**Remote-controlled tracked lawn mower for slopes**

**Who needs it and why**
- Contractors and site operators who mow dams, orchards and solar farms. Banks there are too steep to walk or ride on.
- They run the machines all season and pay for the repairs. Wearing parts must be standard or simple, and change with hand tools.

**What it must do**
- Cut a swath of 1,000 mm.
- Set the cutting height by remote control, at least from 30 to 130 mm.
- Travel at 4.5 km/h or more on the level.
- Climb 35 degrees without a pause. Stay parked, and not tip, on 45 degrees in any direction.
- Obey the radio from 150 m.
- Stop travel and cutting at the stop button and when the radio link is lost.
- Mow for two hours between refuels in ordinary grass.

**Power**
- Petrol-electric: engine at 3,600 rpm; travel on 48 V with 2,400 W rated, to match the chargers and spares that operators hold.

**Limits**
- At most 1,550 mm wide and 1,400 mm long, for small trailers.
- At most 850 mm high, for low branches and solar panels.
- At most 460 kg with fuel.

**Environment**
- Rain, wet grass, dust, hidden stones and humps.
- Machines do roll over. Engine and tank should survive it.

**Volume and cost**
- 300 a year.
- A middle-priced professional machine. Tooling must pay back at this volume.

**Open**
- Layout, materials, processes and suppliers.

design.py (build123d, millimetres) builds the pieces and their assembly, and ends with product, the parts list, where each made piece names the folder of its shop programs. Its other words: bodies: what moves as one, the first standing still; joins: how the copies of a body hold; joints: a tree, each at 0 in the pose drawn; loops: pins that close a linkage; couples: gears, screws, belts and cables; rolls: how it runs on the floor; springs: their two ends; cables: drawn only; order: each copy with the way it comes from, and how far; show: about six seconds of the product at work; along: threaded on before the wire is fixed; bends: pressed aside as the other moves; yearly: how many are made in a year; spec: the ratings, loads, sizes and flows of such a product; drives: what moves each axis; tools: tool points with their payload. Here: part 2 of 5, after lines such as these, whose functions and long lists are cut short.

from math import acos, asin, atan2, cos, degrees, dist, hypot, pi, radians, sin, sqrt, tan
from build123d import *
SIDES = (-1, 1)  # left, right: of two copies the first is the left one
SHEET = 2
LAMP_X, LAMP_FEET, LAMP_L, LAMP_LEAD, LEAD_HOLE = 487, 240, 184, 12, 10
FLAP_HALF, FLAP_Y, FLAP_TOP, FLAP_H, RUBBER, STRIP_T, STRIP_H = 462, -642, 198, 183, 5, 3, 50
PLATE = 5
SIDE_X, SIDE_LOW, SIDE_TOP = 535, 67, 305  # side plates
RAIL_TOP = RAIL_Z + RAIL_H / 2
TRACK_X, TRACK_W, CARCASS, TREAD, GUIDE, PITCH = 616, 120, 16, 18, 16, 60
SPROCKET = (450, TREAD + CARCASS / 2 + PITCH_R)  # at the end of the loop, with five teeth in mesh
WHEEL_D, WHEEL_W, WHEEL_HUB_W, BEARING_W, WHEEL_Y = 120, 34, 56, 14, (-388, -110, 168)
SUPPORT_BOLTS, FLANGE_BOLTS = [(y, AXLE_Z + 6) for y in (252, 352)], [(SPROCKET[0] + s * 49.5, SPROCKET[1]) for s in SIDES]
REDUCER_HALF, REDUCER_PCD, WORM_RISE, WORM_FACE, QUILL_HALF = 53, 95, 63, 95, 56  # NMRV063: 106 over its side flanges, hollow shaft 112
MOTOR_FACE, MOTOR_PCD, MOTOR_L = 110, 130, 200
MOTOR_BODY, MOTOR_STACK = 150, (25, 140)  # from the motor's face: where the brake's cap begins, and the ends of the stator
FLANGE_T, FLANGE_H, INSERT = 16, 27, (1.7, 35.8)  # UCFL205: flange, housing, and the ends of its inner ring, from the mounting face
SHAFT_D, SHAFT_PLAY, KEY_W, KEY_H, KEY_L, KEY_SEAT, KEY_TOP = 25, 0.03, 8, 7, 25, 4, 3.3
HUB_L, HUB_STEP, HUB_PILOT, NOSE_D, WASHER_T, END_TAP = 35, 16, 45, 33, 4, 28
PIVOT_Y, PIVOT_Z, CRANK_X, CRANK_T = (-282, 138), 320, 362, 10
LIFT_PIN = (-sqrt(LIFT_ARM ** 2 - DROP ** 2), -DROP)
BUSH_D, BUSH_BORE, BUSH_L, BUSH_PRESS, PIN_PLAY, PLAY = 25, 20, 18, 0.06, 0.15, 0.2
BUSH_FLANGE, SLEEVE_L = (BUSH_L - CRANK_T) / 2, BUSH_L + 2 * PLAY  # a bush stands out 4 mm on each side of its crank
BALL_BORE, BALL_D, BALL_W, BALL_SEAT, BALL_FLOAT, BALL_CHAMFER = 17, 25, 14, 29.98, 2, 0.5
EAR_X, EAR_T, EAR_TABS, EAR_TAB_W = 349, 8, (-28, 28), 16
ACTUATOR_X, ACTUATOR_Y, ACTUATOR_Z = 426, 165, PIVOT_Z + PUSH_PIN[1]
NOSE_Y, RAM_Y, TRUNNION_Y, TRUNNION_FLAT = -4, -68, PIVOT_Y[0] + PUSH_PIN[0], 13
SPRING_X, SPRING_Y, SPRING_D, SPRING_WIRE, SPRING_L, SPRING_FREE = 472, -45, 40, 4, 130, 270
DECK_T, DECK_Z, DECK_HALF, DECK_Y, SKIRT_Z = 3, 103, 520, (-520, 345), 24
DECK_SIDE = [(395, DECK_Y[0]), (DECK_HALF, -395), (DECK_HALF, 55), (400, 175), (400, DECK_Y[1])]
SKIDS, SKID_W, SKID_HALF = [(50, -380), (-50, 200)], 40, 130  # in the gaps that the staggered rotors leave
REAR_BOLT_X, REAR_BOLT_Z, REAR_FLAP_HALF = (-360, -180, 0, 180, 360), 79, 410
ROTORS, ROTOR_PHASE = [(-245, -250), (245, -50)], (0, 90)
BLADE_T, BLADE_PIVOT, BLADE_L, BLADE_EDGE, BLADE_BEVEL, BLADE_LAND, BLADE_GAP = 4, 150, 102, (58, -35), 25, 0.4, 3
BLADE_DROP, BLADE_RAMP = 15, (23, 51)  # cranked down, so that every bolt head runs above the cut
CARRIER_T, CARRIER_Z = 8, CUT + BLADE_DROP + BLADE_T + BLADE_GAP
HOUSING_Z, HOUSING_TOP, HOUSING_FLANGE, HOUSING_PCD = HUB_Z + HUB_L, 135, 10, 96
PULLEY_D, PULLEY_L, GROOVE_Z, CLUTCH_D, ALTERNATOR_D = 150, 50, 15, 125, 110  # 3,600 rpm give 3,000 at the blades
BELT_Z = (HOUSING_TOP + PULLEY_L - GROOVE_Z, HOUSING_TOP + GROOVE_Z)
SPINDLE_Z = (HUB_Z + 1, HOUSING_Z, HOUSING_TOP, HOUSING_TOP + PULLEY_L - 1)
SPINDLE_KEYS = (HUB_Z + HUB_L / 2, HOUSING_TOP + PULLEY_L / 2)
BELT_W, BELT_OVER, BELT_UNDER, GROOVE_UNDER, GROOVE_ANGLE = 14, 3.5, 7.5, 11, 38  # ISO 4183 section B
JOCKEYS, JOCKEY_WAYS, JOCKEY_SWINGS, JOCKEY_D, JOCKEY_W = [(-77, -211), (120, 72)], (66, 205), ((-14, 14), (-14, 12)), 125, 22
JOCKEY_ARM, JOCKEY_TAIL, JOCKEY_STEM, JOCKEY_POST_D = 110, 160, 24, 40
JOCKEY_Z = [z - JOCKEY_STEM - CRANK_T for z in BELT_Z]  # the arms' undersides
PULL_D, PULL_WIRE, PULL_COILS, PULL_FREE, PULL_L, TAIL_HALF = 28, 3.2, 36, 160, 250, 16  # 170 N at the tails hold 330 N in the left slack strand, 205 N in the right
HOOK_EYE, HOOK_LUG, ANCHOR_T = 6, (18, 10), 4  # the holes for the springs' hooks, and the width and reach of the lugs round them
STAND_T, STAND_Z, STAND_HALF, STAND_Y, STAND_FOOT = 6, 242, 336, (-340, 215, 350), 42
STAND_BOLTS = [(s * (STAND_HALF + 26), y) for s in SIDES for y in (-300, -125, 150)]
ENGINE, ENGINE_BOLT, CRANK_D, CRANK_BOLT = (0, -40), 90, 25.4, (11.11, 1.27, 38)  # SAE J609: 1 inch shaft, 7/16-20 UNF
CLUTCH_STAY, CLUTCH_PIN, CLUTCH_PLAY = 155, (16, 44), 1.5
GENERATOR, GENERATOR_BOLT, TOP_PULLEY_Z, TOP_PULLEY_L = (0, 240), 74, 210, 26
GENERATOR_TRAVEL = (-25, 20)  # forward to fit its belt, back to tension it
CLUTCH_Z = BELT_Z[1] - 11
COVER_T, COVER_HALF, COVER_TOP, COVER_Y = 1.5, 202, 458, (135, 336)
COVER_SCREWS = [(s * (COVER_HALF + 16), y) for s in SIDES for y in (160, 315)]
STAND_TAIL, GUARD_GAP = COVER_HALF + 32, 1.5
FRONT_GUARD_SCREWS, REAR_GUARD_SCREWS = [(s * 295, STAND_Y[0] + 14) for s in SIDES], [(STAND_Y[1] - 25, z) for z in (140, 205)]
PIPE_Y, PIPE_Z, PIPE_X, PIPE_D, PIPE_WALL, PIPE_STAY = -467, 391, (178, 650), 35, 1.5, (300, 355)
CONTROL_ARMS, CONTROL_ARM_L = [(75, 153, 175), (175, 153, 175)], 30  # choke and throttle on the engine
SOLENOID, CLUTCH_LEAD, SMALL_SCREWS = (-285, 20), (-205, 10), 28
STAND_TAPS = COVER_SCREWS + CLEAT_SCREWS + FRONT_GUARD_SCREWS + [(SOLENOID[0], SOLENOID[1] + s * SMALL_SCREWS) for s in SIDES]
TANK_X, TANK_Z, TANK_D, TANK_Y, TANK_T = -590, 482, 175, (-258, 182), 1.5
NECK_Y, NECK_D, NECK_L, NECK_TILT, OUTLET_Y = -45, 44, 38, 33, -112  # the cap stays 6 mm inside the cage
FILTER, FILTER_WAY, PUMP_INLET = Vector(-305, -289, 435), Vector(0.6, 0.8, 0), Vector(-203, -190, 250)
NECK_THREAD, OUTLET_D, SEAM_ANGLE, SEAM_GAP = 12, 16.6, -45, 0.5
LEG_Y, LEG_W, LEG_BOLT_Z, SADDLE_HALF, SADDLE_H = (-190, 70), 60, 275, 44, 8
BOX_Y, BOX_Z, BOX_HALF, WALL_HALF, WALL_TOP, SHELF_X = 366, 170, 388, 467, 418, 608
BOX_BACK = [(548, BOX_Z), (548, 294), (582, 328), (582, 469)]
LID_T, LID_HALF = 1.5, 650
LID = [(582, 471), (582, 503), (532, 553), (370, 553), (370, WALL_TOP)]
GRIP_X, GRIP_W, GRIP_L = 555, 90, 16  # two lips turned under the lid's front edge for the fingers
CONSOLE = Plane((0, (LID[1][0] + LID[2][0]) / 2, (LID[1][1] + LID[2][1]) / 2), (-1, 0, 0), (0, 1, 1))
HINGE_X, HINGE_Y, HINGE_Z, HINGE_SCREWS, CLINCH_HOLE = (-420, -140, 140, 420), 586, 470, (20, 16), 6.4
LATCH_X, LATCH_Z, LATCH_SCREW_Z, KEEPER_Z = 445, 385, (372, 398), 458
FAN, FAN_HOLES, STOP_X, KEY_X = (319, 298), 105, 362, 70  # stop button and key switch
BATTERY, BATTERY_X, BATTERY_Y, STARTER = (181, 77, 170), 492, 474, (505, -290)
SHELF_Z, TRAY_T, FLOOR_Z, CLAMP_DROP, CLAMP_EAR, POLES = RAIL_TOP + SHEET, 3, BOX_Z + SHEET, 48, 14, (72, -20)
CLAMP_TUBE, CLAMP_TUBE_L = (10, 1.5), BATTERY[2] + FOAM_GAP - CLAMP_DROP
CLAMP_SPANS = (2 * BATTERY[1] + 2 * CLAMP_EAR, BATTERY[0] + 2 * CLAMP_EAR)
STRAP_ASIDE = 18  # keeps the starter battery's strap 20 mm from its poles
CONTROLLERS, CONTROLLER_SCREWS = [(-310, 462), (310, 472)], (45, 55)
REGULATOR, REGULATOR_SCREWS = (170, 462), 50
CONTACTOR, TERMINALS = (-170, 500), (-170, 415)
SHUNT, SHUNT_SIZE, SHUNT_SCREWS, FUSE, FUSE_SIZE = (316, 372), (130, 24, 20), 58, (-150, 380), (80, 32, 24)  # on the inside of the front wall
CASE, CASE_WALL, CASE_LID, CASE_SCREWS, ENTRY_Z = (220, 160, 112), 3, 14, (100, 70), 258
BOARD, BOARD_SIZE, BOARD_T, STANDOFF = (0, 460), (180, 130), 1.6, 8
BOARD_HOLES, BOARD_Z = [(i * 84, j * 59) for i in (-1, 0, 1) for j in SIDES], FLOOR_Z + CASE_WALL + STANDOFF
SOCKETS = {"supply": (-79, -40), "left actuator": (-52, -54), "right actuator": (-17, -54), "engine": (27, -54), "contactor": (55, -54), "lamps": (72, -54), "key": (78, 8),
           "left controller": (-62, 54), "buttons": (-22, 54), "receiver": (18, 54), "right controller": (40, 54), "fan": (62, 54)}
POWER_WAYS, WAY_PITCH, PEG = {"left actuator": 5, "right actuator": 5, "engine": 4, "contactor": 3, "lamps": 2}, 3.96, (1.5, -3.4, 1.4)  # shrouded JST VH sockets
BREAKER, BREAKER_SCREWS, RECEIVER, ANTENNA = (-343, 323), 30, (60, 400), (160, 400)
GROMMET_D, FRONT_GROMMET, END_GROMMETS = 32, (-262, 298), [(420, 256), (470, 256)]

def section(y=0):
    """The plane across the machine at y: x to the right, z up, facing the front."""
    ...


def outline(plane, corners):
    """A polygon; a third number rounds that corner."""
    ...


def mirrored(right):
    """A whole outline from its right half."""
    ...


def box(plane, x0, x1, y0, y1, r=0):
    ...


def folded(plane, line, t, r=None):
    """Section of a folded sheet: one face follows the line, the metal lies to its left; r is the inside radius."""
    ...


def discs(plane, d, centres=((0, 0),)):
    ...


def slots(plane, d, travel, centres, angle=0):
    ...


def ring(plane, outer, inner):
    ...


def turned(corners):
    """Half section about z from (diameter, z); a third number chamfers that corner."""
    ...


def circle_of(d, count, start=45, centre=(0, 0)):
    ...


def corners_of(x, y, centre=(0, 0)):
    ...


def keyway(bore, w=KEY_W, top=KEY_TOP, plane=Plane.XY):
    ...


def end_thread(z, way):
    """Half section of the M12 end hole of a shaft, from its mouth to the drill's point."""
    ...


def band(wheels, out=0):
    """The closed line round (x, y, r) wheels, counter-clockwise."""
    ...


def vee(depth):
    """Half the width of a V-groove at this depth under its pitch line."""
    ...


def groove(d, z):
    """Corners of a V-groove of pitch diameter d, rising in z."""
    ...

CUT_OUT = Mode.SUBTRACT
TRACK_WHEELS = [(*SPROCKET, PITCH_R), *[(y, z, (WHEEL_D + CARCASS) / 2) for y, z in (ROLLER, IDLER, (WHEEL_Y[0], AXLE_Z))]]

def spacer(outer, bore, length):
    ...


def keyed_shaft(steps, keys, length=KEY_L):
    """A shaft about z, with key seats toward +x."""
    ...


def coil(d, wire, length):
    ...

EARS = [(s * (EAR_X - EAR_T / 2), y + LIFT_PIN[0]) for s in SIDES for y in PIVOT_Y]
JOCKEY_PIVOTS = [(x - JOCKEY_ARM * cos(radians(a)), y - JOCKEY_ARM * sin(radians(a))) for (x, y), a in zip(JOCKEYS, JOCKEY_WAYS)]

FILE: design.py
def make_deck_top():
    (y0, y1), top = DECK_Y, Plane.XY.offset(DECK_Z)
    with BuildPart() as deck:
        extrude(folded(Plane.YZ, [(y1, DECK_Z - 38), (y1, DECK_Z), (y0, DECK_Z), (y0, DECK_Z - 30)], DECK_T), DECK_HALF + 5, both=True)
        (xa, _), *flank, (xb, _) = DECK_SIDE
        plan = mirrored([(xa + 10, y0 - 1), (xa + 10, y0 + 10), *flank, (xb, y1 + 1)])
        extrude(outline(top, plan), -40, mode=Mode.INTERSECT)
        for holes in (discs(top, 70.5, ROTORS), discs(top, 11, [p for r in ROTORS for p in circle_of(HOUSING_PCD, 4, 45, r)] + STAND_BOLTS),
                      discs(top, 12.5, [(s * SPRING_X, SPRING_Y) for s in SIDES]), discs(top, 12.5, JOCKEY_PIVOTS),
                      *[box(top, x - EAR_T / 2 - 0.2, x + EAR_T / 2 + 0.2, y + t - EAR_TAB_W / 2 - 0.2, y + t + EAR_TAB_W / 2 + 0.2) for x, y in EARS for t in EAR_TABS]):
            extrude(holes, -DECK_T, mode=CUT_OUT)
        extrude(rear_holes(section(y1)), DECK_T, mode=CUT_OUT)
    return deck.part


def make_deck_skirt():
    (xa, y0), *flank, (xb, y1) = DECK_SIDE
    with BuildPart() as skirt:
        extrude(folded(Plane.XY, [(xa + 12, y0 + 12), *flank, (xb, y1 - 2 * DECK_T - 0.5)], DECK_T), (DECK_Z - DECK_T - SKIRT_Z) / 2, both=True)
    return skirt.part


def make_deck_skid():
    """Level with the skirts: it meets a hump before the blades do, and lifts the deck."""
    drop, foot = DECK_Z - DECK_T - SKIRT_Z - PLATE, SKID_HALF - 30
    with BuildPart() as skid:
        extrude(folded(Plane.YZ, mirrored([(SKID_HALF, 0), (foot, 0), (foot - drop, -drop)]), PLATE), SKID_W / 2, both=True)
    return skid.part


def make_deck_ear():
    """Its tabs stand in slots of the deck."""
    foot = DECK_Z - PIVOT_Z - LIFT_PIN[1]
    with BuildPart() as ear:
        extrude(outline(Plane.YZ, [(-45, foot), (45, foot), (20, 20, 18), (-20, 20, 18)]), EAR_T / 2, both=True)
        extrude([box(Plane.YZ, t - EAR_TAB_W / 2, t + EAR_TAB_W / 2, foot - DECK_T, foot) for t in EAR_TABS], EAR_T / 2, both=True)
        extrude(slots(Plane.YZ, 12.5, 2 * BALL_FLOAT, [(0, 0)]), EAR_T, both=True, mode=CUT_OUT)
    return ear.part


def make_deck_rib():
    """Braces the two front ears against each other."""
    x = EAR_X - EAR_T
    with BuildPart() as rib:
        extrude(outline(Plane.XZ, mirrored([(x, 0), (x, 110), (x - 10, 110, 10), (x - 90, 35, 40)])), PLATE / 2, both=True)
    return rib.part


def rear_holes(plane):
    return discs(plane, 9, [(x, REAR_BOLT_Z) for x in REAR_BOLT_X])


def make_rear_flap():
    with BuildPart() as flap:
        extrude(box(Plane.XZ, -REAR_FLAP_HALF, REAR_FLAP_HALF, SKIRT_Z, REAR_BOLT_Z + 15, 5), RUBBER)
        extrude(rear_holes(Plane.XZ), RUBBER, mode=CUT_OUT)
    return flap.part


def make_rear_strip():
    with BuildPart() as strip:
        extrude(box(Plane.XZ, -REAR_FLAP_HALF, REAR_FLAP_HALF, REAR_BOLT_Z - 15, REAR_BOLT_Z + 15, 3), STRIP_T)
        extrude(rear_holes(Plane.XZ), STRIP_T, mode=CUT_OUT)
    return strip.part


def make_engine_stand():
    """Carries engine and generator; with its two end guards it shuts the belts in."""
    (y0, y1, y2), top, x, ear = STAND_Y, Plane.XY.offset(STAND_Z), STAND_HALF, PIVOT_Y[1] + LIFT_PIN[0]
    forward, back = GENERATOR_TRAVEL
    foot, tail, middle = DECK_Z + STAND_T, STAND_TAIL, (GENERATOR[0], GENERATOR[1] + (forward + back) / 2)
    with BuildPart() as stand:
        extrude(folded(section(y2), mirrored([(x + STAND_FOOT, foot), (x, foot), (x, STAND_Z)]), STAND_T), y2 - y0)
        for s in SIDES:
            extrude(outline(top, [(s * tail, y2 + 1), (s * tail, y1, 4), (s * 400, y1), (s * 400, y2 + 1)]), DECK_Z - STAND_Z, mode=CUT_OUT)
        extrude(box(Plane.YZ, ear - 50, ear + 50, DECK_Z - 20, DECK_Z + 18, 4), 400, both=True, mode=CUT_OUT)
        for holes in (discs(top, 130, [ENGINE]), discs(top, 11, corners_of(ENGINE_BOLT, ENGINE_BOLT, ENGINE)), discs(top, 9, [(ENGINE[0], ENGINE[1] + CLUTCH_STAY)]),
                      slots(top, 50, back - forward, [middle], 90), slots(top, 11, back - forward, corners_of(GENERATOR_BOLT, GENERATOR_BOLT, middle), 90),
                      discs(top, 6, STAND_TAPS),  # M6
                      discs(top, LEAD_HOLE, [CLUTCH_LEAD])):
            extrude(holes, -STAND_T, mode=CUT_OUT)
        extrude(discs(Plane.XY.offset(foot), 11, STAND_BOLTS), -STAND_T, mode=CUT_OUT)
        extrude(discs(Plane.YZ, 6, REAR_GUARD_SCREWS), x, both=True, mode=CUT_OUT)  # M6
    return stand.part


def make_front_guard():
    """Closes the front of the stand, and keeps the muffler's heat from the belts."""
    y, low = STAND_Y[0] - GUARD_GAP, DECK_Z + 1
    with BuildPart() as guard:
        extrude(folded(Plane.YZ, [(y - 16, low), (y, low), (y, STAND_Z), (y + 28, STAND_Z)], COVER_T), STAND_HALF, both=True)
        extrude(discs(Plane.XY.offset(STAND_Z), 6.6, FRONT_GUARD_SCREWS), COVER_T, mode=CUT_OUT)
    return guard.part


def make_rear_guard():
    """Follows the stand's stepped tail, and is screwed to its legs."""
    (_, y1, y2), x, tail, low = STAND_Y, STAND_HALF, STAND_TAIL + GUARD_GAP, DECK_Z + 2
    line = mirrored([(x, y1 - 38), (x, y1 + GUARD_GAP), (tail, y1 + GUARD_GAP), (tail, y2 + GUARD_GAP)])[::-1]
    with BuildPart() as guard:
        extrude(folded(Plane.XY.offset(low), line, COVER_T), STAND_Z - low)
        for s in SIDES:  # room for the stand's feet
            extrude(box(Plane.XY.offset(low), s * (x - 10), s * (x + 10), y1 - 40, y1 + 10), 14, mode=CUT_OUT)
        extrude(discs(Plane.YZ, 6.6, REAR_GUARD_SCREWS), x + COVER_T, both=True, mode=CUT_OUT)
    return guard.part


def make_clutch_pin():
    return spacer(CLUTCH_PIN[0], 9, CLUTCH_PIN[1])


def make_tail_pipe():
    with BuildPart() as pipe:
        extrude(ring(Plane.XY, PIPE_D, PIPE_D - 2 * PIPE_WALL), PIPE_X[1] - PIPE_X[0])
    return pipe.part


def make_pipe_stay():
    """An angle that stands on the deck."""
    bolt = PIPE_STAY[1] - DECK_Z
    with BuildPart() as stay:
        extrude(folded(Plane.XY, [(22, -30), (22, 0), (-14, 0)], DECK_T), bolt + 12)
        extrude(discs(Plane.XZ, 9, [(0, bolt)]), DECK_T, mode=CUT_OUT)
    return stay.part


def make_generator_cover():
    x, foot, (y0, y1) = COVER_HALF, STAND_Z + COVER_T, COVER_Y
    with BuildPart() as cover:
        extrude(folded(section(y1), mirrored([(x + 28, foot), (x, foot), (x, COVER_TOP)]), COVER_T), y1 - y0)
        extrude(slots(Plane.YZ, 8, 110, [((y0 + y1) / 2, z) for z in range(280, 400, 20)]), x, both=True, mode=CUT_OUT)
        extrude(discs(Plane.XY.offset(foot), 6.6, COVER_SCREWS), -COVER_T, mode=CUT_OUT)
    return cover.part


def make_spindle_housing():
    """Two 6205 bearings, located by the upper one; z = 0 is the face that lies on the deck."""
    low, high, seat = HOUSING_Z - DECK_Z, HOUSING_TOP - DECK_Z, 51.99
    with BuildPart() as housing:
        revolve(turned([(seat, low, 0.8), (70, low, 1), (70, 0), (120, 0, 0.5), (120, HOUSING_FLANGE, 0.5), (70, HOUSING_FLANGE), (70, high, 1), (seat, high, 0.8),
                        (seat, high - 15), (46, high - 15), (46, low + 15.2), (seat, low + 15.2)]), Axis.Z)
        extrude(discs(Plane.XY, 10, circle_of(HOUSING_PCD, 4)), HOUSING_FLANGE, mode=CUT_OUT)  # M10
    return housing.part


def make_spindle():
    d, (a, b, c) = SHAFT_D - SHAFT_PLAY, [z - SPINDLE_Z[0] for z in SPINDLE_Z[1:]]
    seat = SHAFT_D + 0.01
    steps = [(d, 0, 0.8), (d, a - 1), (seat, a), (seat, a + 15), (31, a + 15, 0.3), (31, b - 15, 0.3), (seat, b - 15), (seat, b), (d, b + 1), (d, c, 0.8)]
    return keyed_shaft(end_thread(0, 1)[::-1] + steps + end_thread(c, -1), [z - SPINDLE_Z[0] for z in SPINDLE_KEYS])


def make_blade_carrier():
    with BuildPart() as carrier:
        x = BLADE_PIVOT + 24
        extrude(outline(Plane.XY, [(-x, -22, 20), (0, -44, 100), (x, -22, 20), (x, 22, 20), (0, 44, 100), (-x, 22, 20)]), CARRIER_T)
        extrude(discs(Plane.XY, HUB_PILOT + 0.3), CARRIER_T, mode=CUT_OUT)
        extrude(discs(Plane.XY, 12.3, [(s * BLADE_PIVOT, 0) for s in SIDES]), CARRIER_T, mode=CUT_OUT)
    return carrier.part


def make_blade_bush():
    with BuildPart() as bush:
        revolve(turned([(12.2, -0.3, 0.3), (20, -0.3, 0.3), (20, BLADE_T + 0.3), (34, BLADE_T + 0.3, 0.5), (34, BLADE_T + BLADE_GAP, 0.5), (12.2, BLADE_T + BLADE_GAP, 0.3)]), Axis.Z)
    return bush.part

def make_blade(ground=True):
    """Swings on its bush; the edge leads, the wing behind it lifts the grass, and stops short so that the rotors pass at any swing."""
    (x, y), (high, low), wing, rise = BLADE_EDGE, BLADE_RAMP, 26, radians(22)
    with BuildPart() as blade:
        extrude(folded(section(25), [(-27, BLADE_DROP), (high, BLADE_DROP), (low, 0), (BLADE_L, 0)], BLADE_T, 8), 25 - y)
        extrude(outline(Plane.XY, [(-27, -25, 24), (x, -25, 1), (x, y), (BLADE_L, y), (BLADE_L, 25), (-27, 25, 24)]), BLADE_DROP + BLADE_T, mode=Mode.INTERSECT)
        extrude(folded(Plane.YZ.offset(x + 4), [(25, 0), (31, 0), (31 + wing * cos(rise), wing * sin(rise) * 0.9)], BLADE_T, 12), BLADE_L - x - 16)
        extrude(discs(Plane.XY.offset(BLADE_DROP), 20.5), BLADE_T, mode=CUT_OUT)
        if ground:
            run = (BLADE_T - BLADE_LAND) / tan(radians(BLADE_BEVEL))
            extrude(outline(Plane.YZ.offset(x), [(y, BLADE_LAND), (y + run, BLADE_T), (y, BLADE_T)]), BLADE_L, mode=CUT_OUT)
    return blade.part


def make_spindle_pulley():
    """The left one is fitted upside down, for the upper belt."""
    top = PULLEY_D + 2 * BELT_OVER
    with BuildPart() as pulley:
        revolve(turned([(SHAFT_D, 0, 0.6), (NOSE_D, 0), (NOSE_D, GROOVE_Z - 11), (top, GROOVE_Z - 11, 0.5), *groove(PULLEY_D, GROOVE_Z), (top, GROOVE_Z + 11, 0.5),
                        (50, GROOVE_Z + 11), (50, PULLEY_L - 2, 1), (NOSE_D, PULLEY_L - 2), (NOSE_D, PULLEY_L), (SHAFT_D, PULLEY_L, 0.6)]), Axis.Z)
        extrude(keyway(SHAFT_D), PULLEY_L, mode=CUT_OUT)
    return pulley.part


CRANK_KEY = (6.35, 3)  # 1/4 inch key of a 1 inch shaft, SAE J609


def make_generator_pulley():
    """One on the crankshaft and one on the generator."""
    top, z = ALTERNATOR_D + 2 * BELT_OVER, TOP_PULLEY_L / 2
    with BuildPart() as pulley:
        revolve(turned([(CRANK_D, 0, 0.6), (44, 0), (44, z - 11), (top, z - 11, 0.5), *groove(ALTERNATOR_D, z), (top, z + 11, 0.5), (44, z + 11), (44, 2 * z), (CRANK_D, 2 * z, 0.6)]), Axis.Z)
        extrude(keyway(CRANK_D, *CRANK_KEY), TOP_PULLEY_L, mode=CUT_OUT)
    return pulley.part


def make_long_jockey_post():
    return spacer(JOCKEY_POST_D, 12.5, JOCKEY_Z[0] - BUSH_FLANGE - PLAY - DECK_Z)


def make_short_jockey_post():
    return spacer(JOCKEY_POST_D, 12.5, JOCKEY_Z[1] - BUSH_FLANGE - PLAY - DECK_Z)


def make_jockey_arm():
    """Pivoted at the origin; the spring hooks into the lug at its tail."""
    end, w, (wide, reach) = JOCKEY_TAIL + 16, TAIL_HALF, HOOK_LUG
    lug = [(JOCKEY_TAIL - wide / 2, -w), (JOCKEY_TAIL - wide / 2, -w - reach, 6), (JOCKEY_TAIL + wide / 2, -w - reach, 6), (JOCKEY_TAIL + wide / 2, -w)]
    with BuildPart() as arm:
        extrude(outline(Plane.XY, [(-22, -22, 20), (JOCKEY_ARM, -w), *lug, (end, -w, 2), (end, w, 12), (JOCKEY_ARM, w), (-22, 22, 20)]), CRANK_T)
        for d, place in ((BUSH_D, (0, 0)), (12.3, (JOCKEY_ARM, 0)), (HOOK_EYE, (JOCKEY_TAIL, -w))):
            extrude(discs(Plane.XY, d, [place]), CRANK_T, mode=CUT_OUT)
    return arm.part


def make_jockey_spring():
    """Its hooks reach into the holes of arm and anchor."""
    return coil(PULL_D, PULL_WIRE, PULL_L)


def spring_anchor(arm_z):
    """An angle welded to the deck; its lug lies level with the arm."""
    top, (wide, reach) = arm_z + (CRANK_T + ANCHOR_T) / 2 - DECK_Z, HOOK_LUG
    with BuildPart() as anchor:
        extrude(folded(Plane.XZ, [(22, 0), (22, top), (-wide / 2, top)], ANCHOR_T), 45)
        extrude(outline(Plane.XY.offset(top), [(-wide / 2, 0), (wide / 2, 0), (wide / 2, reach, 6), (-wide / 2, reach, 6)]), -ANCHOR_T)
        extrude(discs(Plane.XY.offset(top), HOOK_EYE, [(0, -1)]), -ANCHOR_T, mode=CUT_OUT)
    return anchor.part


def make_high_spring_anchor():
    return spring_anchor(JOCKEY_Z[0])


def make_low_spring_anchor():
    return spring_anchor(JOCKEY_Z[1])


# Fuel tank
TANK_L = TANK_Y[1] - TANK_Y[0]
NECK_WAY = (-sin(radians(NECK_TILT)), 0, cos(radians(NECK_TILT)))


def make_tank_shell():
    """Rolled about y, with the seam toward the engine's side, low down."""
    with BuildPart() as shell:
        extrude(ring(Plane.XZ, TANK_D, TANK_D - 2 * TANK_T), -TANK_L)
        extrude(box(Plane.XZ.rotated((0, -SEAM_ANGLE, 0)), 0, TANK_D, -SEAM_GAP / 2, SEAM_GAP / 2), -TANK_L, mode=CUT_OUT)
        extrude(discs(Plane((0, NECK_Y - TANK_Y[0], 0), z_dir=NECK_WAY), NECK_D - 2), TANK_D, mode=CUT_OUT)
        extrude(discs(Plane.XY, OUTLET_D, [(0, OUTLET_Y - TANK_Y[0])]), TANK_D, mode=CUT_OUT)
    return shell.part


def make_tank_end():
    with BuildPart() as end:
        extrude(discs(Plane.XY, TANK_D - 2 * TANK_T - 0.4), TANK_T)
    return end.part


def make_filler_neck():
    """M44 x 1.5 for the cap."""
    bore, root, z = NECK_D - 7, NECK_D - 2.4, NECK_L - NECK_THREAD
    with BuildPart() as neck:
        revolve(turned([(bore, -6), (NECK_D - 3, -6, 0.5), (NECK_D - 3, 0), (NECK_D, 0), (NECK_D, z - 3), (root, z - 3), (root, z), (NECK_D, z), (NECK_D, NECK_L, 1),
                        (bore, NECK_L, 0.8)]), Axis.Z)
    return neck.part


def make_tank_boss():
    with BuildPart() as boss:
        revolve(turned([(10, -4), (16, -4, 0.5), (16, 0), (22, 0), (22, 8, 0.5), (10, 8)]), Axis.Z)  # M10
    return boss.part


def make_tank_leg():
    x, top = -SIDE_X - PLATE - TANK_X, -TANK_D / 2 - SADDLE_H
    with BuildPart() as leg:
        extrude(folded(Plane.XZ, [(x, LEG_BOLT_Z - 20 - TANK_Z), (x, top), (-SADDLE_HALF - 4, top)], PLATE), LEG_W / 2, both=True)
        extrude(discs(Plane.YZ.offset(x), 9, [(s * LEG_W / 4, LEG_BOLT_Z - TANK_Z) for s in SIDES]), -PLATE, mode=CUT_OUT)
    return leg.part


def make_tank_saddle():
    low = -TANK_D / 2 - SADDLE_H
    with BuildPart() as saddle:
        extrude(box(Plane.XZ, -SADDLE_HALF, SADDLE_HALF, low, low + 18), PLATE / 2, both=True)
        extrude(discs(Plane.XZ, TANK_D), PLATE, both=True, mode=CUT_OUT)
    return saddle.part


# Rear box
FLOOR_SCREWS = [*[p for c in CONTROLLERS for p in corners_of(*CONTROLLER_SCREWS, c)], *[(REGULATOR[0], REGULATOR[1] + s * REGULATOR_SCREWS) for s in SIDES],
                *[(c[0] + s * SMALL_SCREWS, c[1]) for c in (CONTACTOR, TERMINALS) for s in SIDES], *corners_of(*CASE_SCREWS, BOARD)]
FAN_SCREWS = corners_of(FAN_HOLES / 2, FAN_HOLES / 2, FAN)
WALL_SCREWS = [p for s in SIDES for p in ((BREAKER[0], BREAKER[1] + s * BREAKER_SCREWS), (SHUNT[0] + s * SHUNT_SCREWS, SHUNT[1]), (FUSE[0] + s * SMALL_SCREWS, FUSE[1]))]
LATCH_HOLES = [(s * LATCH_X, z) for s in SIDES for z in LATCH_SCREW_Z]
KEEPER_HOLES = [(i * LATCH_X + j * 9, KEEPER_Z) for i in SIDES for j in SIDES]


def hinge_holes(way):
    return [(x + s * HINGE_SCREWS[0], HINGE_Z + way * HINGE_SCREWS[1]) for x in HINGE_X for s in SIDES]


def rail_room(s):
    """What is cut from the box's walls for rail and motor."""
    return outline(section(BOX_Y - 1), [(s * BOX_HALF, BOX_Z - 1), (s * 700, BOX_Z - 1), (s * 700, RAIL_TOP), (s * BOX_HALF, RAIL_TOP, 2)])


def make_box_front():
    wall, floor = section(BOX_Y), Plane.XY.offset(FLOOR_Z)
    with BuildPart() as front:
        line = [(BOX_Y + 20, WALL_TOP), (BOX_Y, WALL_TOP), (BOX_Y, BOX_Z), (BOX_BACK[0][0] - SHEET, BOX_Z)]
        extrude(folded(Plane.YZ, line, SHEET), WALL_HALF, both=True)
        for s in SIDES:
            extrude(rail_room(s), -250, mode=CUT_OUT)
        for holes in (discs(wall, 114, [FAN]), discs(wall, 4.5, FAN_SCREWS + LATCH_HOLES), discs(wall, 5.5, WALL_SCREWS), discs(wall, GROMMET_D, [FRONT_GROMMET])):
            extrude(holes, -SHEET, mode=CUT_OUT)
        for holes in (discs(floor, 5.5, FLOOR_SCREWS), discs(floor, 8, [(s * 377, y) for s in SIDES for y in (380, 536)])):  # a drain in each corner
            extrude(holes, -SHEET, mode=CUT_OUT)
    return front.part


def make_box_back():
    with BuildPart() as back:
        extrude(folded(Plane.YZ, BOX_BACK, SHEET), SHELF_X, both=True)
        for s in SIDES:
            extrude(rail_room(s), -250, mode=CUT_OUT)
        wall = section(BOX_BACK[-1][0])
        extrude(discs(wall, CLINCH_HOLE, hinge_holes(-1)), SHEET, mode=CUT_OUT)
        extrude(discs(wall, 12.5, [ANTENNA]), SHEET, mode=CUT_OUT)
        extrude(slots(wall, 6, 60, [(x, 395) for x in range(-340, -140, 20)], 90), SHEET, mode=CUT_OUT)
    return back.part


def make_right_shelf():
    """End wall of the tub, shelf for two batteries and end wall of the bay."""
    y0, y1, x = BOX_Y + SHEET, BOX_BACK[-1][0] - SHEET, BOX_HALF - SHEET
    with BuildPart() as shelf:
        extrude(folded(section(y1), [(SHELF_X - SHEET, WALL_TOP + 45), (SHELF_X - SHEET, SHELF_Z), (x, SHELF_Z), (x, FLOOR_Z)], SHEET), y1 - y0)
        (ya, za), (yb, zb) = BOX_BACK[1:3]
        extrude(outline(Plane.YZ, [(ya - SHEET, BOX_Z), (yb, BOX_Z), (yb, zb + 3.5), (ya - SHEET, za + 1.5)]), BOX_HALF, mode=CUT_OUT)
        extrude(outline(Plane.YZ, [(y0, FLOOR_Z), (y0 + 4, FLOOR_Z), (y0, FLOOR_Z + 4)]), BOX_HALF, mode=CUT_OUT)
        extrude(box(Plane.YZ.offset(SHELF_X), y0, LID[-1][0] + 5, WALL_TOP - 3, LID[2][1]), -SHEET, mode=CUT_OUT)
        extrude(discs(Plane.YZ, GROMMET_D, END_GROMMETS), BOX_HALF, mode=CUT_OUT)
        extrude(discs(Plane.XY.offset(SHELF_Z), 6.6, [(BATTERY_X, BATTERY_Y + s * CLAMP_SPANS[0] / 2) for s in SIDES]), -SHEET, mode=CUT_OUT)
    return shelf.part


def make_left_shelf():
    return mirror(make_right_shelf(), Plane.YZ)


def make_lid():
    with BuildPart() as lid:
        extrude(folded(Plane.YZ, LID, LID_T), LID_HALF, both=True)
        (y, z), lip = LID[-1], LID[-1][1] - 2 * LID_T
        for s in SIDES:
            extrude(folded(Plane.YZ.offset(s * GRIP_X), [(y, z + 5), (y, lip), (y + GRIP_L, lip)], LID_T), GRIP_W / 2, both=True)
        extrude(discs(CONSOLE, 22.4, [(0, 0), (-STOP_X, 0), (-KEY_X, 0)]), -LID_T, mode=CUT_OUT)  # 22 mm buttons, IEC 60947-5-1
        extrude(discs(section(LID[0][0]), CLINCH_HOLE, hinge_holes(1)), LID_T, mode=CUT_OUT)
        extrude(discs(section(LID[-1][0]), 4.5, KEEPER_HOLES), -LID_T, mode=CUT_OUT)
        extrude(discs(section(LID[-1][0]), 8, [(s * x, WALL_TOP + 12) for s in SIDES for x in (386, 436)]), -LID_T, mode=CUT_OUT)
    return lid.part


def make_lid_end():
    with BuildPart() as end:
        shape = [(*p, 2 * LID_T) for p in LID[1:4]]
        extrude(outline(Plane.YZ, [LID[0], *shape, LID[4], (LID[2][0], WALL_TOP, 10)]), LID_T / 2, both=True)
    return end.part


def battery_clamp(span, across, aside=0):
    """A cross of sheet: the arms along x end in ears for two bolts, the lips of the others keep the batteries in place."""
    x, y = span / 2 - CLAMP_EAR + 0.25, across / 2 + 0.25
    with BuildPart() as clamp:
        extrude(folded(section(-aside), mirrored([(span / 2 + 9, -CLAMP_DROP), (x, -CLAMP_DROP), (x, 0)])[::-1], SHEET), 11, both=True)
        extrude(folded(Plane.YZ, mirrored([(y, -16), (y, 0)])[::-1], SHEET), 25, both=True)
        extrude(discs(Plane.XY.offset(-CLAMP_DROP), 6.6, [(s * span / 2, -aside) for s in SIDES]), SHEET, mode=CUT_OUT)
    return clamp.part


def make_battery_clamp():
    return battery_clamp(CLAMP_SPANS[0], BATTERY[0])


def make_starter_clamp():
    return battery_clamp(CLAMP_SPANS[1], BATTERY[1], STRAP_ASIDE)


def make_clamp_tube():
    d, wall = CLAMP_TUBE
    with BuildPart() as tube:
        extrude(ring(Plane.XY, d, d - 2 * wall), CLAMP_TUBE_L)
    return tube.part


def make_control_board():
    w, h = BOARD_SIZE
    with BuildPart() as board:
        extrude(box(Plane.XY, -w / 2, w / 2, -h / 2, h / 2), BOARD_T)
        extrude(discs(Plane.XY, 3.2, BOARD_HOLES), BOARD_T, mode=CUT_OUT)
        pegs = [(SOCKETS[name][0] + (ways - 1) * WAY_PITCH / 2 + PEG[0], SOCKETS[name][1] + PEG[1]) for name, ways in POWER_WAYS.items()]
        extrude(discs(Plane.XY, PEG[2], pegs), BOARD_T, mode=CUT_OUT)
    return board.part


# Bought units
def track_planes():
    """A plane at each half pitch of the track's pitch line, with z outward."""
    line, planes = band(TRACK_WHEELS), []
    count, middle = 2 * round(line.length / PITCH), Face(line).center()
    for k in range(count):
        p, t = line.position_at(k / count), line.tangent_at(k / count)
        out = Vector(t.Y, -t.X) * (1 if Vector(t.Y, -t.X).dot(p - middle) > 0 else -1)
        planes.append(Plane((0, p.X, p.Y), (1, 0, 0), (0, out.X, out.Y)))
    return planes


def make_track():
    half, skin, planes = TRACK_W / 2, CARCASS / 2, track_planes()
    lug = [(half - 1, -9), (half - 1, 9), (36, 9), (30, 20), (15, 20), (15, -20), (30, -20), (36, -9)]
    with BuildPart() as track:
        extrude(Plane.YZ * Face(band(TRACK_WHEELS, skin), [band(TRACK_WHEELS, -skin)]), half, both=True)
        treads = [outline(p.offset(skin - 3), [(SIDES[k % 2] * x, y) for x, y in lug]) for k, p in enumerate(planes)]
        treads += [box(p.offset(skin - 3), -15, 15, -7, 7) for p in planes[1::2]]
        extrude(treads, TREAD + 3)
        extrude(Plane.YZ * Face(band(TRACK_WHEELS, skin + TREAD)), half, both=True, mode=Mode.INTERSECT)
        guides = [outline(Plane(p.from_local_coords((s * (WHEEL_W / 2 + 8), 0, 0)), p.y_dir, p.x_dir), [(-14, -skin + 2), (14, -skin + 2), (6, -skin - GUIDE), (-6, -skin - GUIDE)])
                  for p in planes[1::2] for s in SIDES]
        extrude(guides, 6, both=True)
        extrude([box(p, -10, 10, -15, 15) for p in planes[::2]], skin + 3, both=True, mode=CUT_OUT)  # the sprocket's teeth enter here
    return track.part


def v_belt(wheels):
    line = band(wheels)
    start, way = line.position_at(0), line.tangent_at(0)
    out = Vector(way.Y, -way.X) * (-1 if Face(line).is_inside(start + Vector(way.Y, -way.X)) else 1)
    shape = [(BELT_OVER, -vee(-BELT_OVER)), (BELT_OVER, vee(-BELT_OVER)), (-BELT_UNDER, vee(BELT_UNDER)), (-BELT_UNDER, -vee(BELT_UNDER))]
    with BuildPart() as belt:
        sweep(outline(Plane(start, out, way), shape), line)
    return belt.part


def make_rotor_belt(k):
    return v_belt([(*ENGINE, CLUTCH_D / 2), (*ROTORS[k], PULLEY_D / 2), (*JOCKEYS[k], JOCKEY_D / 2)])


def make_generator_belt():
    return v_belt([(*ENGINE, ALTERNATOR_D / 2), (*GENERATOR, ALTERNATOR_D / 2)])


def make_reducer():
    """Output along x, worm above it along y, motor flange toward the front."""
    face = Plane.XZ.offset(WORM_FACE) * Pos(0, WORM_RISE)
    with BuildPart() as case:
        extrude(box(Plane.YZ, -72, 72, -72, 102, 22), 50, both=True)
        extrude(discs(Plane.YZ, 110), REDUCER_HALF, both=True)
        extrude(discs(Plane.YZ, 80), REDUCER_HALF + 2.5, both=True)
        extrude(discs(face, 76), -30)
        extrude(box(face, -55, 55, -55, 55, 8), -14)
        revolve(turned([(0, -70), (66, -70), (66, -QUILL_HALF + 4), (40.2, -QUILL_HALF + 4), (40.2, -15), (98, -15), (98, 15), (40.2, 15), (40.2, QUILL_HALF - 4),
                        (66, QUILL_HALF - 4), (66, 70), (0, 70)]).rotate(Axis.Y, 90), Axis.X, mode=CUT_OUT)
        extrude(discs(face, 28.2), -155, mode=CUT_OUT)
        extrude(discs(face, 95), -4, mode=CUT_OUT)
        extrude(discs(face, 8, circle_of(MOTOR_PCD, 4)), -14, mode=CUT_OUT)
        for s in SIDES:
            extrude(discs(Plane.YZ.offset(s * REDUCER_HALF), 8, circle_of(REDUCER_PCD, 4)), -s * 18, mode=CUT_OUT)
    return case.part


def make_reducer_output():
    with BuildPart() as quill:
        revolve(turned([(SHAFT_D, -QUILL_HALF, 0.6), (40, -QUILL_HALF), (40, -14.9), (97, -14.9), (97, 14.9), (40, 14.9), (40, QUILL_HALF), (SHAFT_D, QUILL_HALF, 0.6)]), Axis.Z)
        extrude(keyway(SHAFT_D), QUILL_HALF, both=True, mode=CUT_OUT)
    return quill.part


def make_reducer_worm():
    with BuildPart() as worm:
        revolve(turned([(0, -154.9), (28, -154.9), (28, -5), (19, -5), (19, -43), (0, -43)]), Axis.Z)
        extrude(keyway(19, 6, 2.8), -43, mode=CUT_OUT)
    return worm.part


def make_track_motor():
    """110 face, 95 spigot, 19 shaft; the brake sits under the rear cap."""
    half, (low, top), end = MOTOR_FACE / 2, MOTOR_STACK, MOTOR_BODY + 10
    with BuildPart() as motor:
        revolve(turned([(20.2, -3), (94.9, -3), (94.9, 0), (106, 0), (106, MOTOR_BODY), (100, MOTOR_BODY), (100, MOTOR_L, 10), (0, MOTOR_L), (0, end), (20.2, end),
                        (20.2, top), (61, top), (61, low), (20.2, low)]), Axis.Z)
        extrude(box(Plane.XY, -half, half, -half, half, 8) - discs(Plane.XY, 40).face(), 12)
        extrude(box(Plane.XY.offset(100), -20, 20, 48, 68, 4), 40)
        extrude(discs(Plane.XY, 9, circle_of(MOTOR_PCD, 4)), 12, mode=CUT_OUT)
    return motor.part


def make_motor_rotor():
    low, top, end = MOTOR_STACK[0] + 0.1, MOTOR_STACK[1] - 0.1, MOTOR_BODY + 9
    with BuildPart() as rotor:
        revolve(turned([(0, -43), (19, -43, 0.5), (19, -3), (20, -3), (20, low), (60, low), (60, top), (20, top), (20, end), (0, end)]), Axis.Z)
        extrude(box(Plane.XY.offset(-40), 0, 12, -3, 3), 32)
    return rotor.part


def make_flange_bearing():
    with BuildPart() as housing:
        extrude(outline(Plane.XY, [(-65, -13, 12), (0, -36, 34), (65, -13, 12), (65, 13, 12), (0, 36, 34), (-65, 13, 12)]), FLANGE_T)
        extrude(discs(Plane.XY, 64), FLANGE_H)
        revolve(turned([(0, 0), (34.2, 0), (34.2, 8.5), (52.2, 8.5), (52.2, 23.5), (34.2, 23.5), (34.2, FLANGE_H), (0, FLANGE_H)]), Axis.Z, mode=CUT_OUT)
        extrude(discs(Plane.XY, 16, [(y - SPROCKET[0], 0) for y, _ in FLANGE_BOLTS]), FLANGE_T, mode=CUT_OUT)
    return housing.part


def make_flange_bearing_insert():
    low, top = INSERT
    with BuildPart() as insert:
        revolve(turned([(SHAFT_D, low, 0.6), (34, low), (34, 8.6), (52, 8.6), (52, 23.4), (34, 23.4), (34, top), (SHAFT_D, top, 0.6)]), Axis.Z)
    return insert.part


def make_actuator():
    """Rear eye at the origin, ram toward -y, motor on top."""
    nose, gears = NOSE_Y - ACTUATOR_Y, -20
    with BuildPart() as case:
        extrude(outline(Plane.YZ, [(gears, -16), (16, -16, 15), (16, 16, 15), (gears, 16)]), BUSH_L / 2, both=True)
        extrude(box(section(gears), -24, 24, -24, 82, 20), 28)
        extrude(box(section(gears), -19, 19, -19, 19, 6), gears - nose)
        extrude(box(section(nose + 8), -22, 22, -22, 22, 6), 8)
        extrude(discs(section(gears), 48, [(0, 56)]), 129)
        extrude(discs(section(nose), 6, corners_of(16, 16)), 1.5)
        extrude(discs(section(nose), 22.2), -135, mode=CUT_OUT)
        extrude(discs(Plane.YZ, BUSH_BORE), BUSH_L, both=True, mode=CUT_OUT)
    return case.part


def make_actuator_cap():
    with BuildPart() as cap:
        revolve(turned([(0, 3), (48, 3), (48, 0), (51, 0), (51, 6, 2), (0, 6)]), Axis.Z)
    return cap.part


def make_actuator_ram():
    with BuildPart() as ram:
        revolve(turned([(12, 0), (22, 0), (22, 130), (0, 130), (0, 26), (12, 26)]), Axis.Z)
    return ram.part


VEE = 42  # each cylinder from the centre line


def make_engine():
    """Crankcase, cylinders and starter; z = 0 is the mounting face."""
    with BuildPart() as engine:
        revolve(turned([(0, 0), (250, 0), (276, 45), (284, 45), (284, 55), (276, 55), (276, 207), (0, 207)]), Axis.Z)
        extrude(discs(Plane.XY, 34, corners_of(ENGINE_BOLT, ENGINE_BOLT)), 40)
        for s in SIDES:
            bank = Plane((0, 0, 105), (cos(radians(VEE)), s * sin(radians(VEE)), 0), (s * sin(radians(VEE)), -cos(radians(VEE)), 0))
            extrude(box(bank.offset(100), -48, 48, -52, 52, 24), 185)
            extrude([box(bank.offset(r), -64, 64, -68, 68, 22) for r in range(150, 280, 14)], 4)
            loft([box(bank.offset(283), -56, 56, -60, 60, 18), box(bank.offset(292), -56, 56, -60, 60, 18), box(bank.offset(322), -42, 42, -48, 48, 18)], ruled=True)
            extrude(box(bank.offset(287), -62, 62, -66, 66, 10), 5)  # the rocker cover's flange, bolts and ribs
            extrude([bank.offset(292) * Pos(p) * hexagon(10) for p in corners_of(55, 59)], 6)
            extrude([outline(Plane(bank.from_local_coords((x, 0, 292)), bank.y_dir, bank.x_dir), mirrored([(60, 0), (52, 26), (46, 32)])) for x in (-18, 0, 18)], 1.5, both=True)
        extrude(discs(Plane.XY.offset(60), 76, [(-135, 85)]), 147)  # starter
        extrude(discs(Plane((120, 20, 80), z_dir=(1, 0, 0)), 76), 95)  # oil filter
        extrude(box(Plane.YZ.offset(-130), -25, 30, 120, 170, 4), -18)  # rectifier-regulator
        extrude([box(Plane.YZ.offset(-148), -22, 27, z, z + 2) for z in range(124, 168, 7)], -8)
        (x0, y, z), (x1, _, _) = CONTROL_ARMS
        extrude(box(section(y), x0 - 35, x1 + 15, z - 15, z + 15, 5), 3)
        extrude(box(section(y), x0 - 35, x0 - 10, z - 15, z + 15), 45)
        extrude(discs(section(y), 6, [(x0, z), (x1, z)]), -5)
        extrude(discs(section(y + 3.2), 10, [(x0, z), (x1, z)]), -2)
        extrude(discs(Plane.XY, 10, corners_of(ENGINE_BOLT, ENGINE_BOLT)), 25, mode=CUT_OUT)
        revolve(turned([(0, 0), (35.2, 0), (35.2, 60), (120.2, 60), (120.2, 170), (0, 170)]), Axis.Z, mode=CUT_OUT)
    return engine.part


def make_engine_shroud():
    wide = [(62, 158), (136, 112), (170, 42), (236, -118), (236, -160), (168, -160), (146, -205)]
    narrow = [(54, 148), (118, 104), (152, 40), (178, -112), (178, -138), (158, -150), (140, -203)]
    top = Plane.XY.offset(335)
    with BuildPart() as shroud:
        loft([outline(Plane.XY.offset(z), mirrored([(*p, 10) for p in shape])) for z, shape in ((207, wide), (310, wide), (335, narrow))], ruled=True)
        revolve(turned([(0, 335), (296, 335), (288, 344), (244, 344), (244, 336), (0, 336)]), Axis.Z)
        for s in SIDES:
            extrude(slots(top, 6, 62, [(s * (142 - 13 * k), -92 - 24 * k) for k in range(1, 3)], -s * 38), 3)
            extrude(slots(top, 6, 36, [(s * 146, -92)], -s * 38), 3)
            extrude(slots(top, 2, 62, [(s * 112, -184)], -s * 28), -2, mode=CUT_OUT)  # seam of the air cleaner's lid
        extrude(outline(top, mirrored([(52, -160), (74, -186)])), 1)
    return shroud.part


def make_fan_ring():
    with BuildPart() as trim:
        revolve(turned([(254, 344), (282, 344), (278, 350), (254, 351)]), Axis.Z)
    return trim.part


def make_fan_screen():
    with BuildPart() as screen:
        revolve([turned([(d, 346), (d + 8, 346), (d + 8, 350), (d, 350)]) for d in range(76, 236, 20)], Axis.Z)
        revolve(turned([(236, 344), (253, 344), (253, 351), (236, 351)]), Axis.Z)
        extrude(discs(Plane.XY.offset(345), 60), 7)
        extrude([box(Plane.XY.offset(345).rotated((0, 0, a)), 25, 121, -2, 2) for a in range(0, 360, 20)], 6)
        pads = circle_of(184, 4, 30)
        extrude(discs(Plane.XY.offset(345), 30, pads), 6)
        extrude(discs(Plane.XY.offset(347), 18, pads), 4, mode=CUT_OUT)
        extrude([Pos(*p, 347) * hexagon(10) for p in pads], 4)
    return screen.part


def make_air_cleaner():
    plan = lambda z, d: outline(Plane.XY.offset(z), mirrored([(143 - d, -302 + d, 42 - d), (143 - d, -205)]))
    with BuildPart() as cleaner:
        loft([plan(207, 0), plan(318, 0), plan(330, 12)], ruled=True)
        extrude(box(Plane.XY.offset(330), -57, 57, -280, -212, 10), -1.5, mode=CUT_OUT)
        extrude(plan(276, 0) - plan(276, 2), 2, mode=CUT_OUT)  # seam under the lid
        knobs = [(s * 95, -243) for s in SIDES]
        extrude(discs(Plane.XY.offset(330), 34, knobs), 5)
        extrude(slots(Plane.XY.offset(330), 8, 22, knobs, 90), 18)
        extrude(box(Plane.XY.offset(207), -70, 70, -292, -208, 20), -95)  # carburettor and intake
    return cleaner.part


def make_fuel_pump():
    back = Plane((-203, -160, 292), (1, 0, 0), (0, -1, 0))
    with BuildPart() as pump:
        extrude(discs(back, 56), 46)
        extrude(discs(back.offset(46), 36), 3)
        ears = circle_of(60, 4)[1:3]
        extrude(discs(back.offset(30), 15, ears), 14)
        extrude([back.offset(44) * Pos(p) * hexagon(10) for p in ears], 5)
        extrude(discs(Plane(PUMP_INLET), 8), 42)
    return pump.part


def make_pump_bracket():
    with BuildPart() as bracket:
        extrude(folded(section(-166), [(-172, 215), (-172, 324), (-218, 324)], 3), 46)
    return bracket.part

def make_dipstick():
    with BuildPart() as stick:
        extrude(discs(Plane.XY.offset(118), 22, [(188, 36)]), 170)
        extrude(discs(Plane.XY.offset(280), 34, [(190, 52)]), 10)
        extrude(slots(Plane.XY.offset(290), 24, 30, [(190, 62)], -60), 16)
    return stick.part


def make_control_arm():
    with BuildPart() as arm:
        extrude(slots(section(0.1), 12, CONTROL_ARM_L, [(CONTROL_ARM_L / 2, 0)]), -3)
        extrude(discs(Plane.XZ, 6.1), -4, mode=CUT_OUT)
    return arm.part


def make_muffler():
    """With its heat shield toward the carburettor, and a slit socket for the tail pipe."""
    y, z = -375, 75
    drum, outlet = Plane((-190, y, z), (0, 1, 0), (1, 0, 0)), Vector(150, PIPE_Y - ENGINE[1], PIPE_Z - STAND_Z)
    neck, socket = outlet - Vector(150, y, z), Plane(outlet, z_dir=(1, 0, 0))
    with BuildPart() as muffler:
        extrude(discs(drum, 120), 380)
        chamfer(muffler.edges().filter_by(GeomType.CIRCLE), 8)
        for s in SIDES:
            extrude(discs(Plane((s * 150, y, 22), z_dir=(0, 1, 0)), 30), 200)
        extrude(ring(drum.offset(12), 140, 138) & box(drum.offset(12), -25, 80, -15, 80), 300)
        extrude(discs(Plane((0, y, z), (1, 0, 0), (0, 1, 1)), 14, [(-150, 0), (90, 0)]), 69.4)
        extrude(discs(Plane((150, y, z), z_dir=neck), 50), neck.length + 26)
        extrude(discs(socket, PIPE_D + 3), 66)
        extrude(discs(socket.offset(PIPE_X[0] - outlet.X), PIPE_D + 0.1), 40, mode=CUT_OUT)
        extrude(box(socket.offset(44), -1, 1, -30, 30), 22, mode=CUT_OUT)
    return muffler.part


def make_pipe_clamp():
    """Stepped: it grips the muffler's socket and the pipe."""
    with BuildPart() as clamp:
        revolve(turned([(PIPE_D + 3, -16), (PIPE_D + 6, -16), (PIPE_D + 6, 2), (PIPE_D + 3, 4), (PIPE_D + 3, 18), (PIPE_D, 18), (PIPE_D, 2), (PIPE_D + 3, 0)]), Axis.Z)
        extrude(discs(Plane.YZ, 10, [(PIPE_D / 2 + 6, -9), (PIPE_D / 2 + 5.5, 11)]), 16, both=True)
    return clamp.part


def make_pipe_clip():
    bolt = PIPE_STAY[1] - PIPE_Z
    with BuildPart() as clip:
        extrude(discs(Plane.YZ, PIPE_D + 4), 10, both=True)
        extrude(box(Plane.YZ, -2, 2, bolt - 10, 0), 10, both=True)
        extrude(discs(Plane.YZ, PIPE_D), 10, both=True, mode=CUT_OUT)
        extrude(discs(Plane.XZ, 8.4, [(0, bolt)]), 2, both=True, mode=CUT_OUT)
    return clip.part


def keyed_stub(low, shoulder, hole=12, depth=END_TAP):
    """Corners of a 1 inch shaft end with its tapped hole, up to a shoulder."""
    d = CRANK_D - SHAFT_PLAY
    return [(0, low + depth), (hole, low + depth), (hole, low), (d, low, 0.8), (d, shoulder), (35, shoulder)]


def stub_key(low):
    return box(Plane.XY.offset(low + 3), 8, CRANK_D / 2 + CRANK_KEY[1] - 0.2, -CRANK_KEY[0] / 2, CRANK_KEY[0] / 2)


SHOULDER = TOP_PULLEY_Z + TOP_PULLEY_L - STAND_Z


def make_crankshaft():
    low = CLUTCH_Z + 1 - STAND_Z
    with BuildPart() as crank:
        revolve(turned(keyed_stub(low, SHOULDER, *CRANK_BOLT[::2]) + [(35, 60.1), (120, 60.1), (120, 169.9), (0, 169.9)]), Axis.Z)
        extrude(stub_key(low), SHOULDER - low - 6)
    return crank.part


def make_clutch_pulley():
    top, z = CLUTCH_D + 2 * BELT_OVER, BELT_Z[0] + 11
    with BuildPart() as clutch:
        revolve(turned([(CRANK_D, CLUTCH_Z), (top, CLUTCH_Z), *groove(CLUTCH_D, BELT_Z[1]), *groove(CLUTCH_D, BELT_Z[0]), (top, z), (150, z), (150, z + 11), (60, z + 11),
                        (60, z + 17), (70, z + 17), (70, z + 22), (44, z + 22), (44, TOP_PULLEY_Z), (CRANK_D, TOP_PULLEY_Z)]), Axis.Z)
        extrude(keyway(CRANK_D, *CRANK_KEY), STAND_Z, mode=CUT_OUT)
    return clutch.part


def make_clutch_coil():
    """Its stay lies loose round a pin, which keeps it from turning and leaves it free in every other way."""
    z = BELT_Z[0] + 11
    with BuildPart() as field:
        revolve(turned([(60.2, z + 11.5), (146, z + 11.5), (146, z + 27), (44.2, z + 27), (44.2, z + 22.1), (70.2, z + 22.1), (70.2, z + 16.9), (60.2, z + 16.9)]), Axis.Z)
        extrude(box(Plane.XY.offset(z + 21), -18, 18, 60, CLUTCH_STAY + 22, 4), 6)
        extrude(slots(Plane.XY.offset(z + 21), CLUTCH_PIN[0] + 2 * CLUTCH_PLAY, 6, [(0, CLUTCH_STAY)], 90), 6, mode=CUT_OUT)
    return field.part


def make_generator():
    with BuildPart() as generator:
        revolve(turned([(35.2, 0), (172, 0), (172, 150), (150, 158), (150, 195, 6), (0, 195), (0, 140), (111, 140), (111, 30), (35.2, 30)]), Axis.Z)
        extrude(box(Plane.XY, -88, 88, -88, 88, 14) - discs(Plane.XY, 60).face(), 18)
        extrude([box(Plane.XY.offset(28).rotated((0, 0, a)), 80, 92, -2, 2) for a in range(0, 360, 15)], 115)
        extrude(discs(Plane.XY, 10, corners_of(GENERATOR_BOLT, GENERATOR_BOLT)), 18, mode=CUT_OUT)
    return generator.part


def make_generator_rotor():
    low = TOP_PULLEY_Z + 1 - STAND_Z
    with BuildPart() as rotor:
        revolve(turned(keyed_stub(low, SHOULDER) + [(35, 30.1), (110, 30.1), (110, 139.9), (0, 139.9)]), Axis.Z)
        extrude(stub_key(low), SHOULDER - low - 6)
    return rotor.part


def make_jockey_hub():
    h = JOCKEY_W / 2 + 2
    with BuildPart() as hub:
        revolve(turned([(12.2, -JOCKEY_STEM), (24, -JOCKEY_STEM), (24, -6), (34, -6), (34, 6), (24, 6), (24, h), (12.2, h)]), Axis.Z)
    return hub.part


def make_jockey_wheel():
    h, top = JOCKEY_W / 2, JOCKEY_D + 2 * BELT_OVER
    half = [(top, h), (top - 34, h / 2), (top - 40, 2), (52, 2), (46, h - 2), (24.2, h - 2), (24.2, 6.1), (34.2, 6.1)]
    with BuildPart() as wheel:
        revolve(turned([*groove(JOCKEY_D, 0), *half, *[(d, -z) for d, z in reversed(half)]]), Axis.Z)
    return wheel.part


def make_ear_bearing_inner():
    with BuildPart() as ball:
        Sphere(BALL_D / 2)
        extrude(ring(Plane.XY, BALL_D + 2, BALL_BORE), BALL_W / 2, both=True, mode=Mode.INTERSECT)
    return ball.part


def make_ear_bearing_outer():
    with BuildPart() as race:
        extrude(discs(Plane.XY, 30), CRANK_T / 2, both=True)
        chamfer(race.edges().filter_by(GeomType.CIRCLE), BALL_CHAMFER)
        Sphere(BALL_D / 2 + 0.03, mode=CUT_OUT)
    return race.part


def make_fuel_cap():
    with BuildPart() as cap:
        revolve(turned([(NECK_D, -14), (54, -14), (54, 6, 3), (0, 6), (0, 0), (NECK_D, 0)]), Axis.Z)
        extrude(discs(Plane.XY.offset(-14), 6, circle_of(52, 8)), 16)
    return cap.part


def make_fuel_pickup():
    """Elbow with a dip tube to the bottom of the tank."""
    with BuildPart() as pickup:
        revolve(turned([(0, -TANK_D + 2), (6, -TANK_D + 2), (6, -10), (10, -10), (10, 0), (15, 0), (15, 18, 1), (0, 18)]), Axis.Z)
        extrude(discs(Plane.YZ, 8, [(0, 11)]), 34)
        extrude(discs(Plane.XY.offset(15), 4), -TANK_D - 15, mode=CUT_OUT)
        extrude(discs(Plane.YZ, 3.5, [(0, 11)]), 34, mode=CUT_OUT)
    return pickup.part


def make_tank_hose_clamp():
    with BuildPart() as clamp:
        extrude(discs(Plane.YZ, 14), 4.5, both=True)
        extrude(discs(Plane.XY.offset(-6), 9, [(0, -10)]), 13)
        extrude(Pos(0, -10, 7) * hexagon(7), 4)
        extrude(discs(Plane.YZ, 8), 4.5, both=True, mode=CUT_OUT)
    return clamp.part


def make_fuel_filter():
    with BuildPart() as bowl:
        revolve(turned([(4, -42), (8, -42), (8, -26), (34, -24, 3), (38, 8), (42, 8), (42, 22, 3), (8, 26), (8, 42), (4, 42)]), Axis.Z)
    return bowl.part


def make_fuel_hose():
    """Pushed over the barbs of filter and pump; the filter hangs on it."""
    up, inlet = Vector(0, 0, 1), Vector(*ENGINE, STAND_Z) + PUMP_INLET
    a, b = FILTER + FILTER_WAY * 44, inlet - up * 2
    line = Wire([Edge.make_line(a - FILTER_WAY * 16, a), Edge.make_spline([a, b], [FILTER_WAY, up]), Edge.make_line(b, b + up * 14)])
    with BuildPart() as hose:
        sweep(ring(Plane(line @ 0, z_dir=FILTER_WAY), 12, 7.5), line)
    return hose.part


def make_hose_clip():
    with BuildPart() as clip:
        extrude(ring(Plane.XY, 13.6, 12), 7)
    return clip.part


LAMP_FACE = (-30, 32)  # the lens, from the middle of the hood's facet
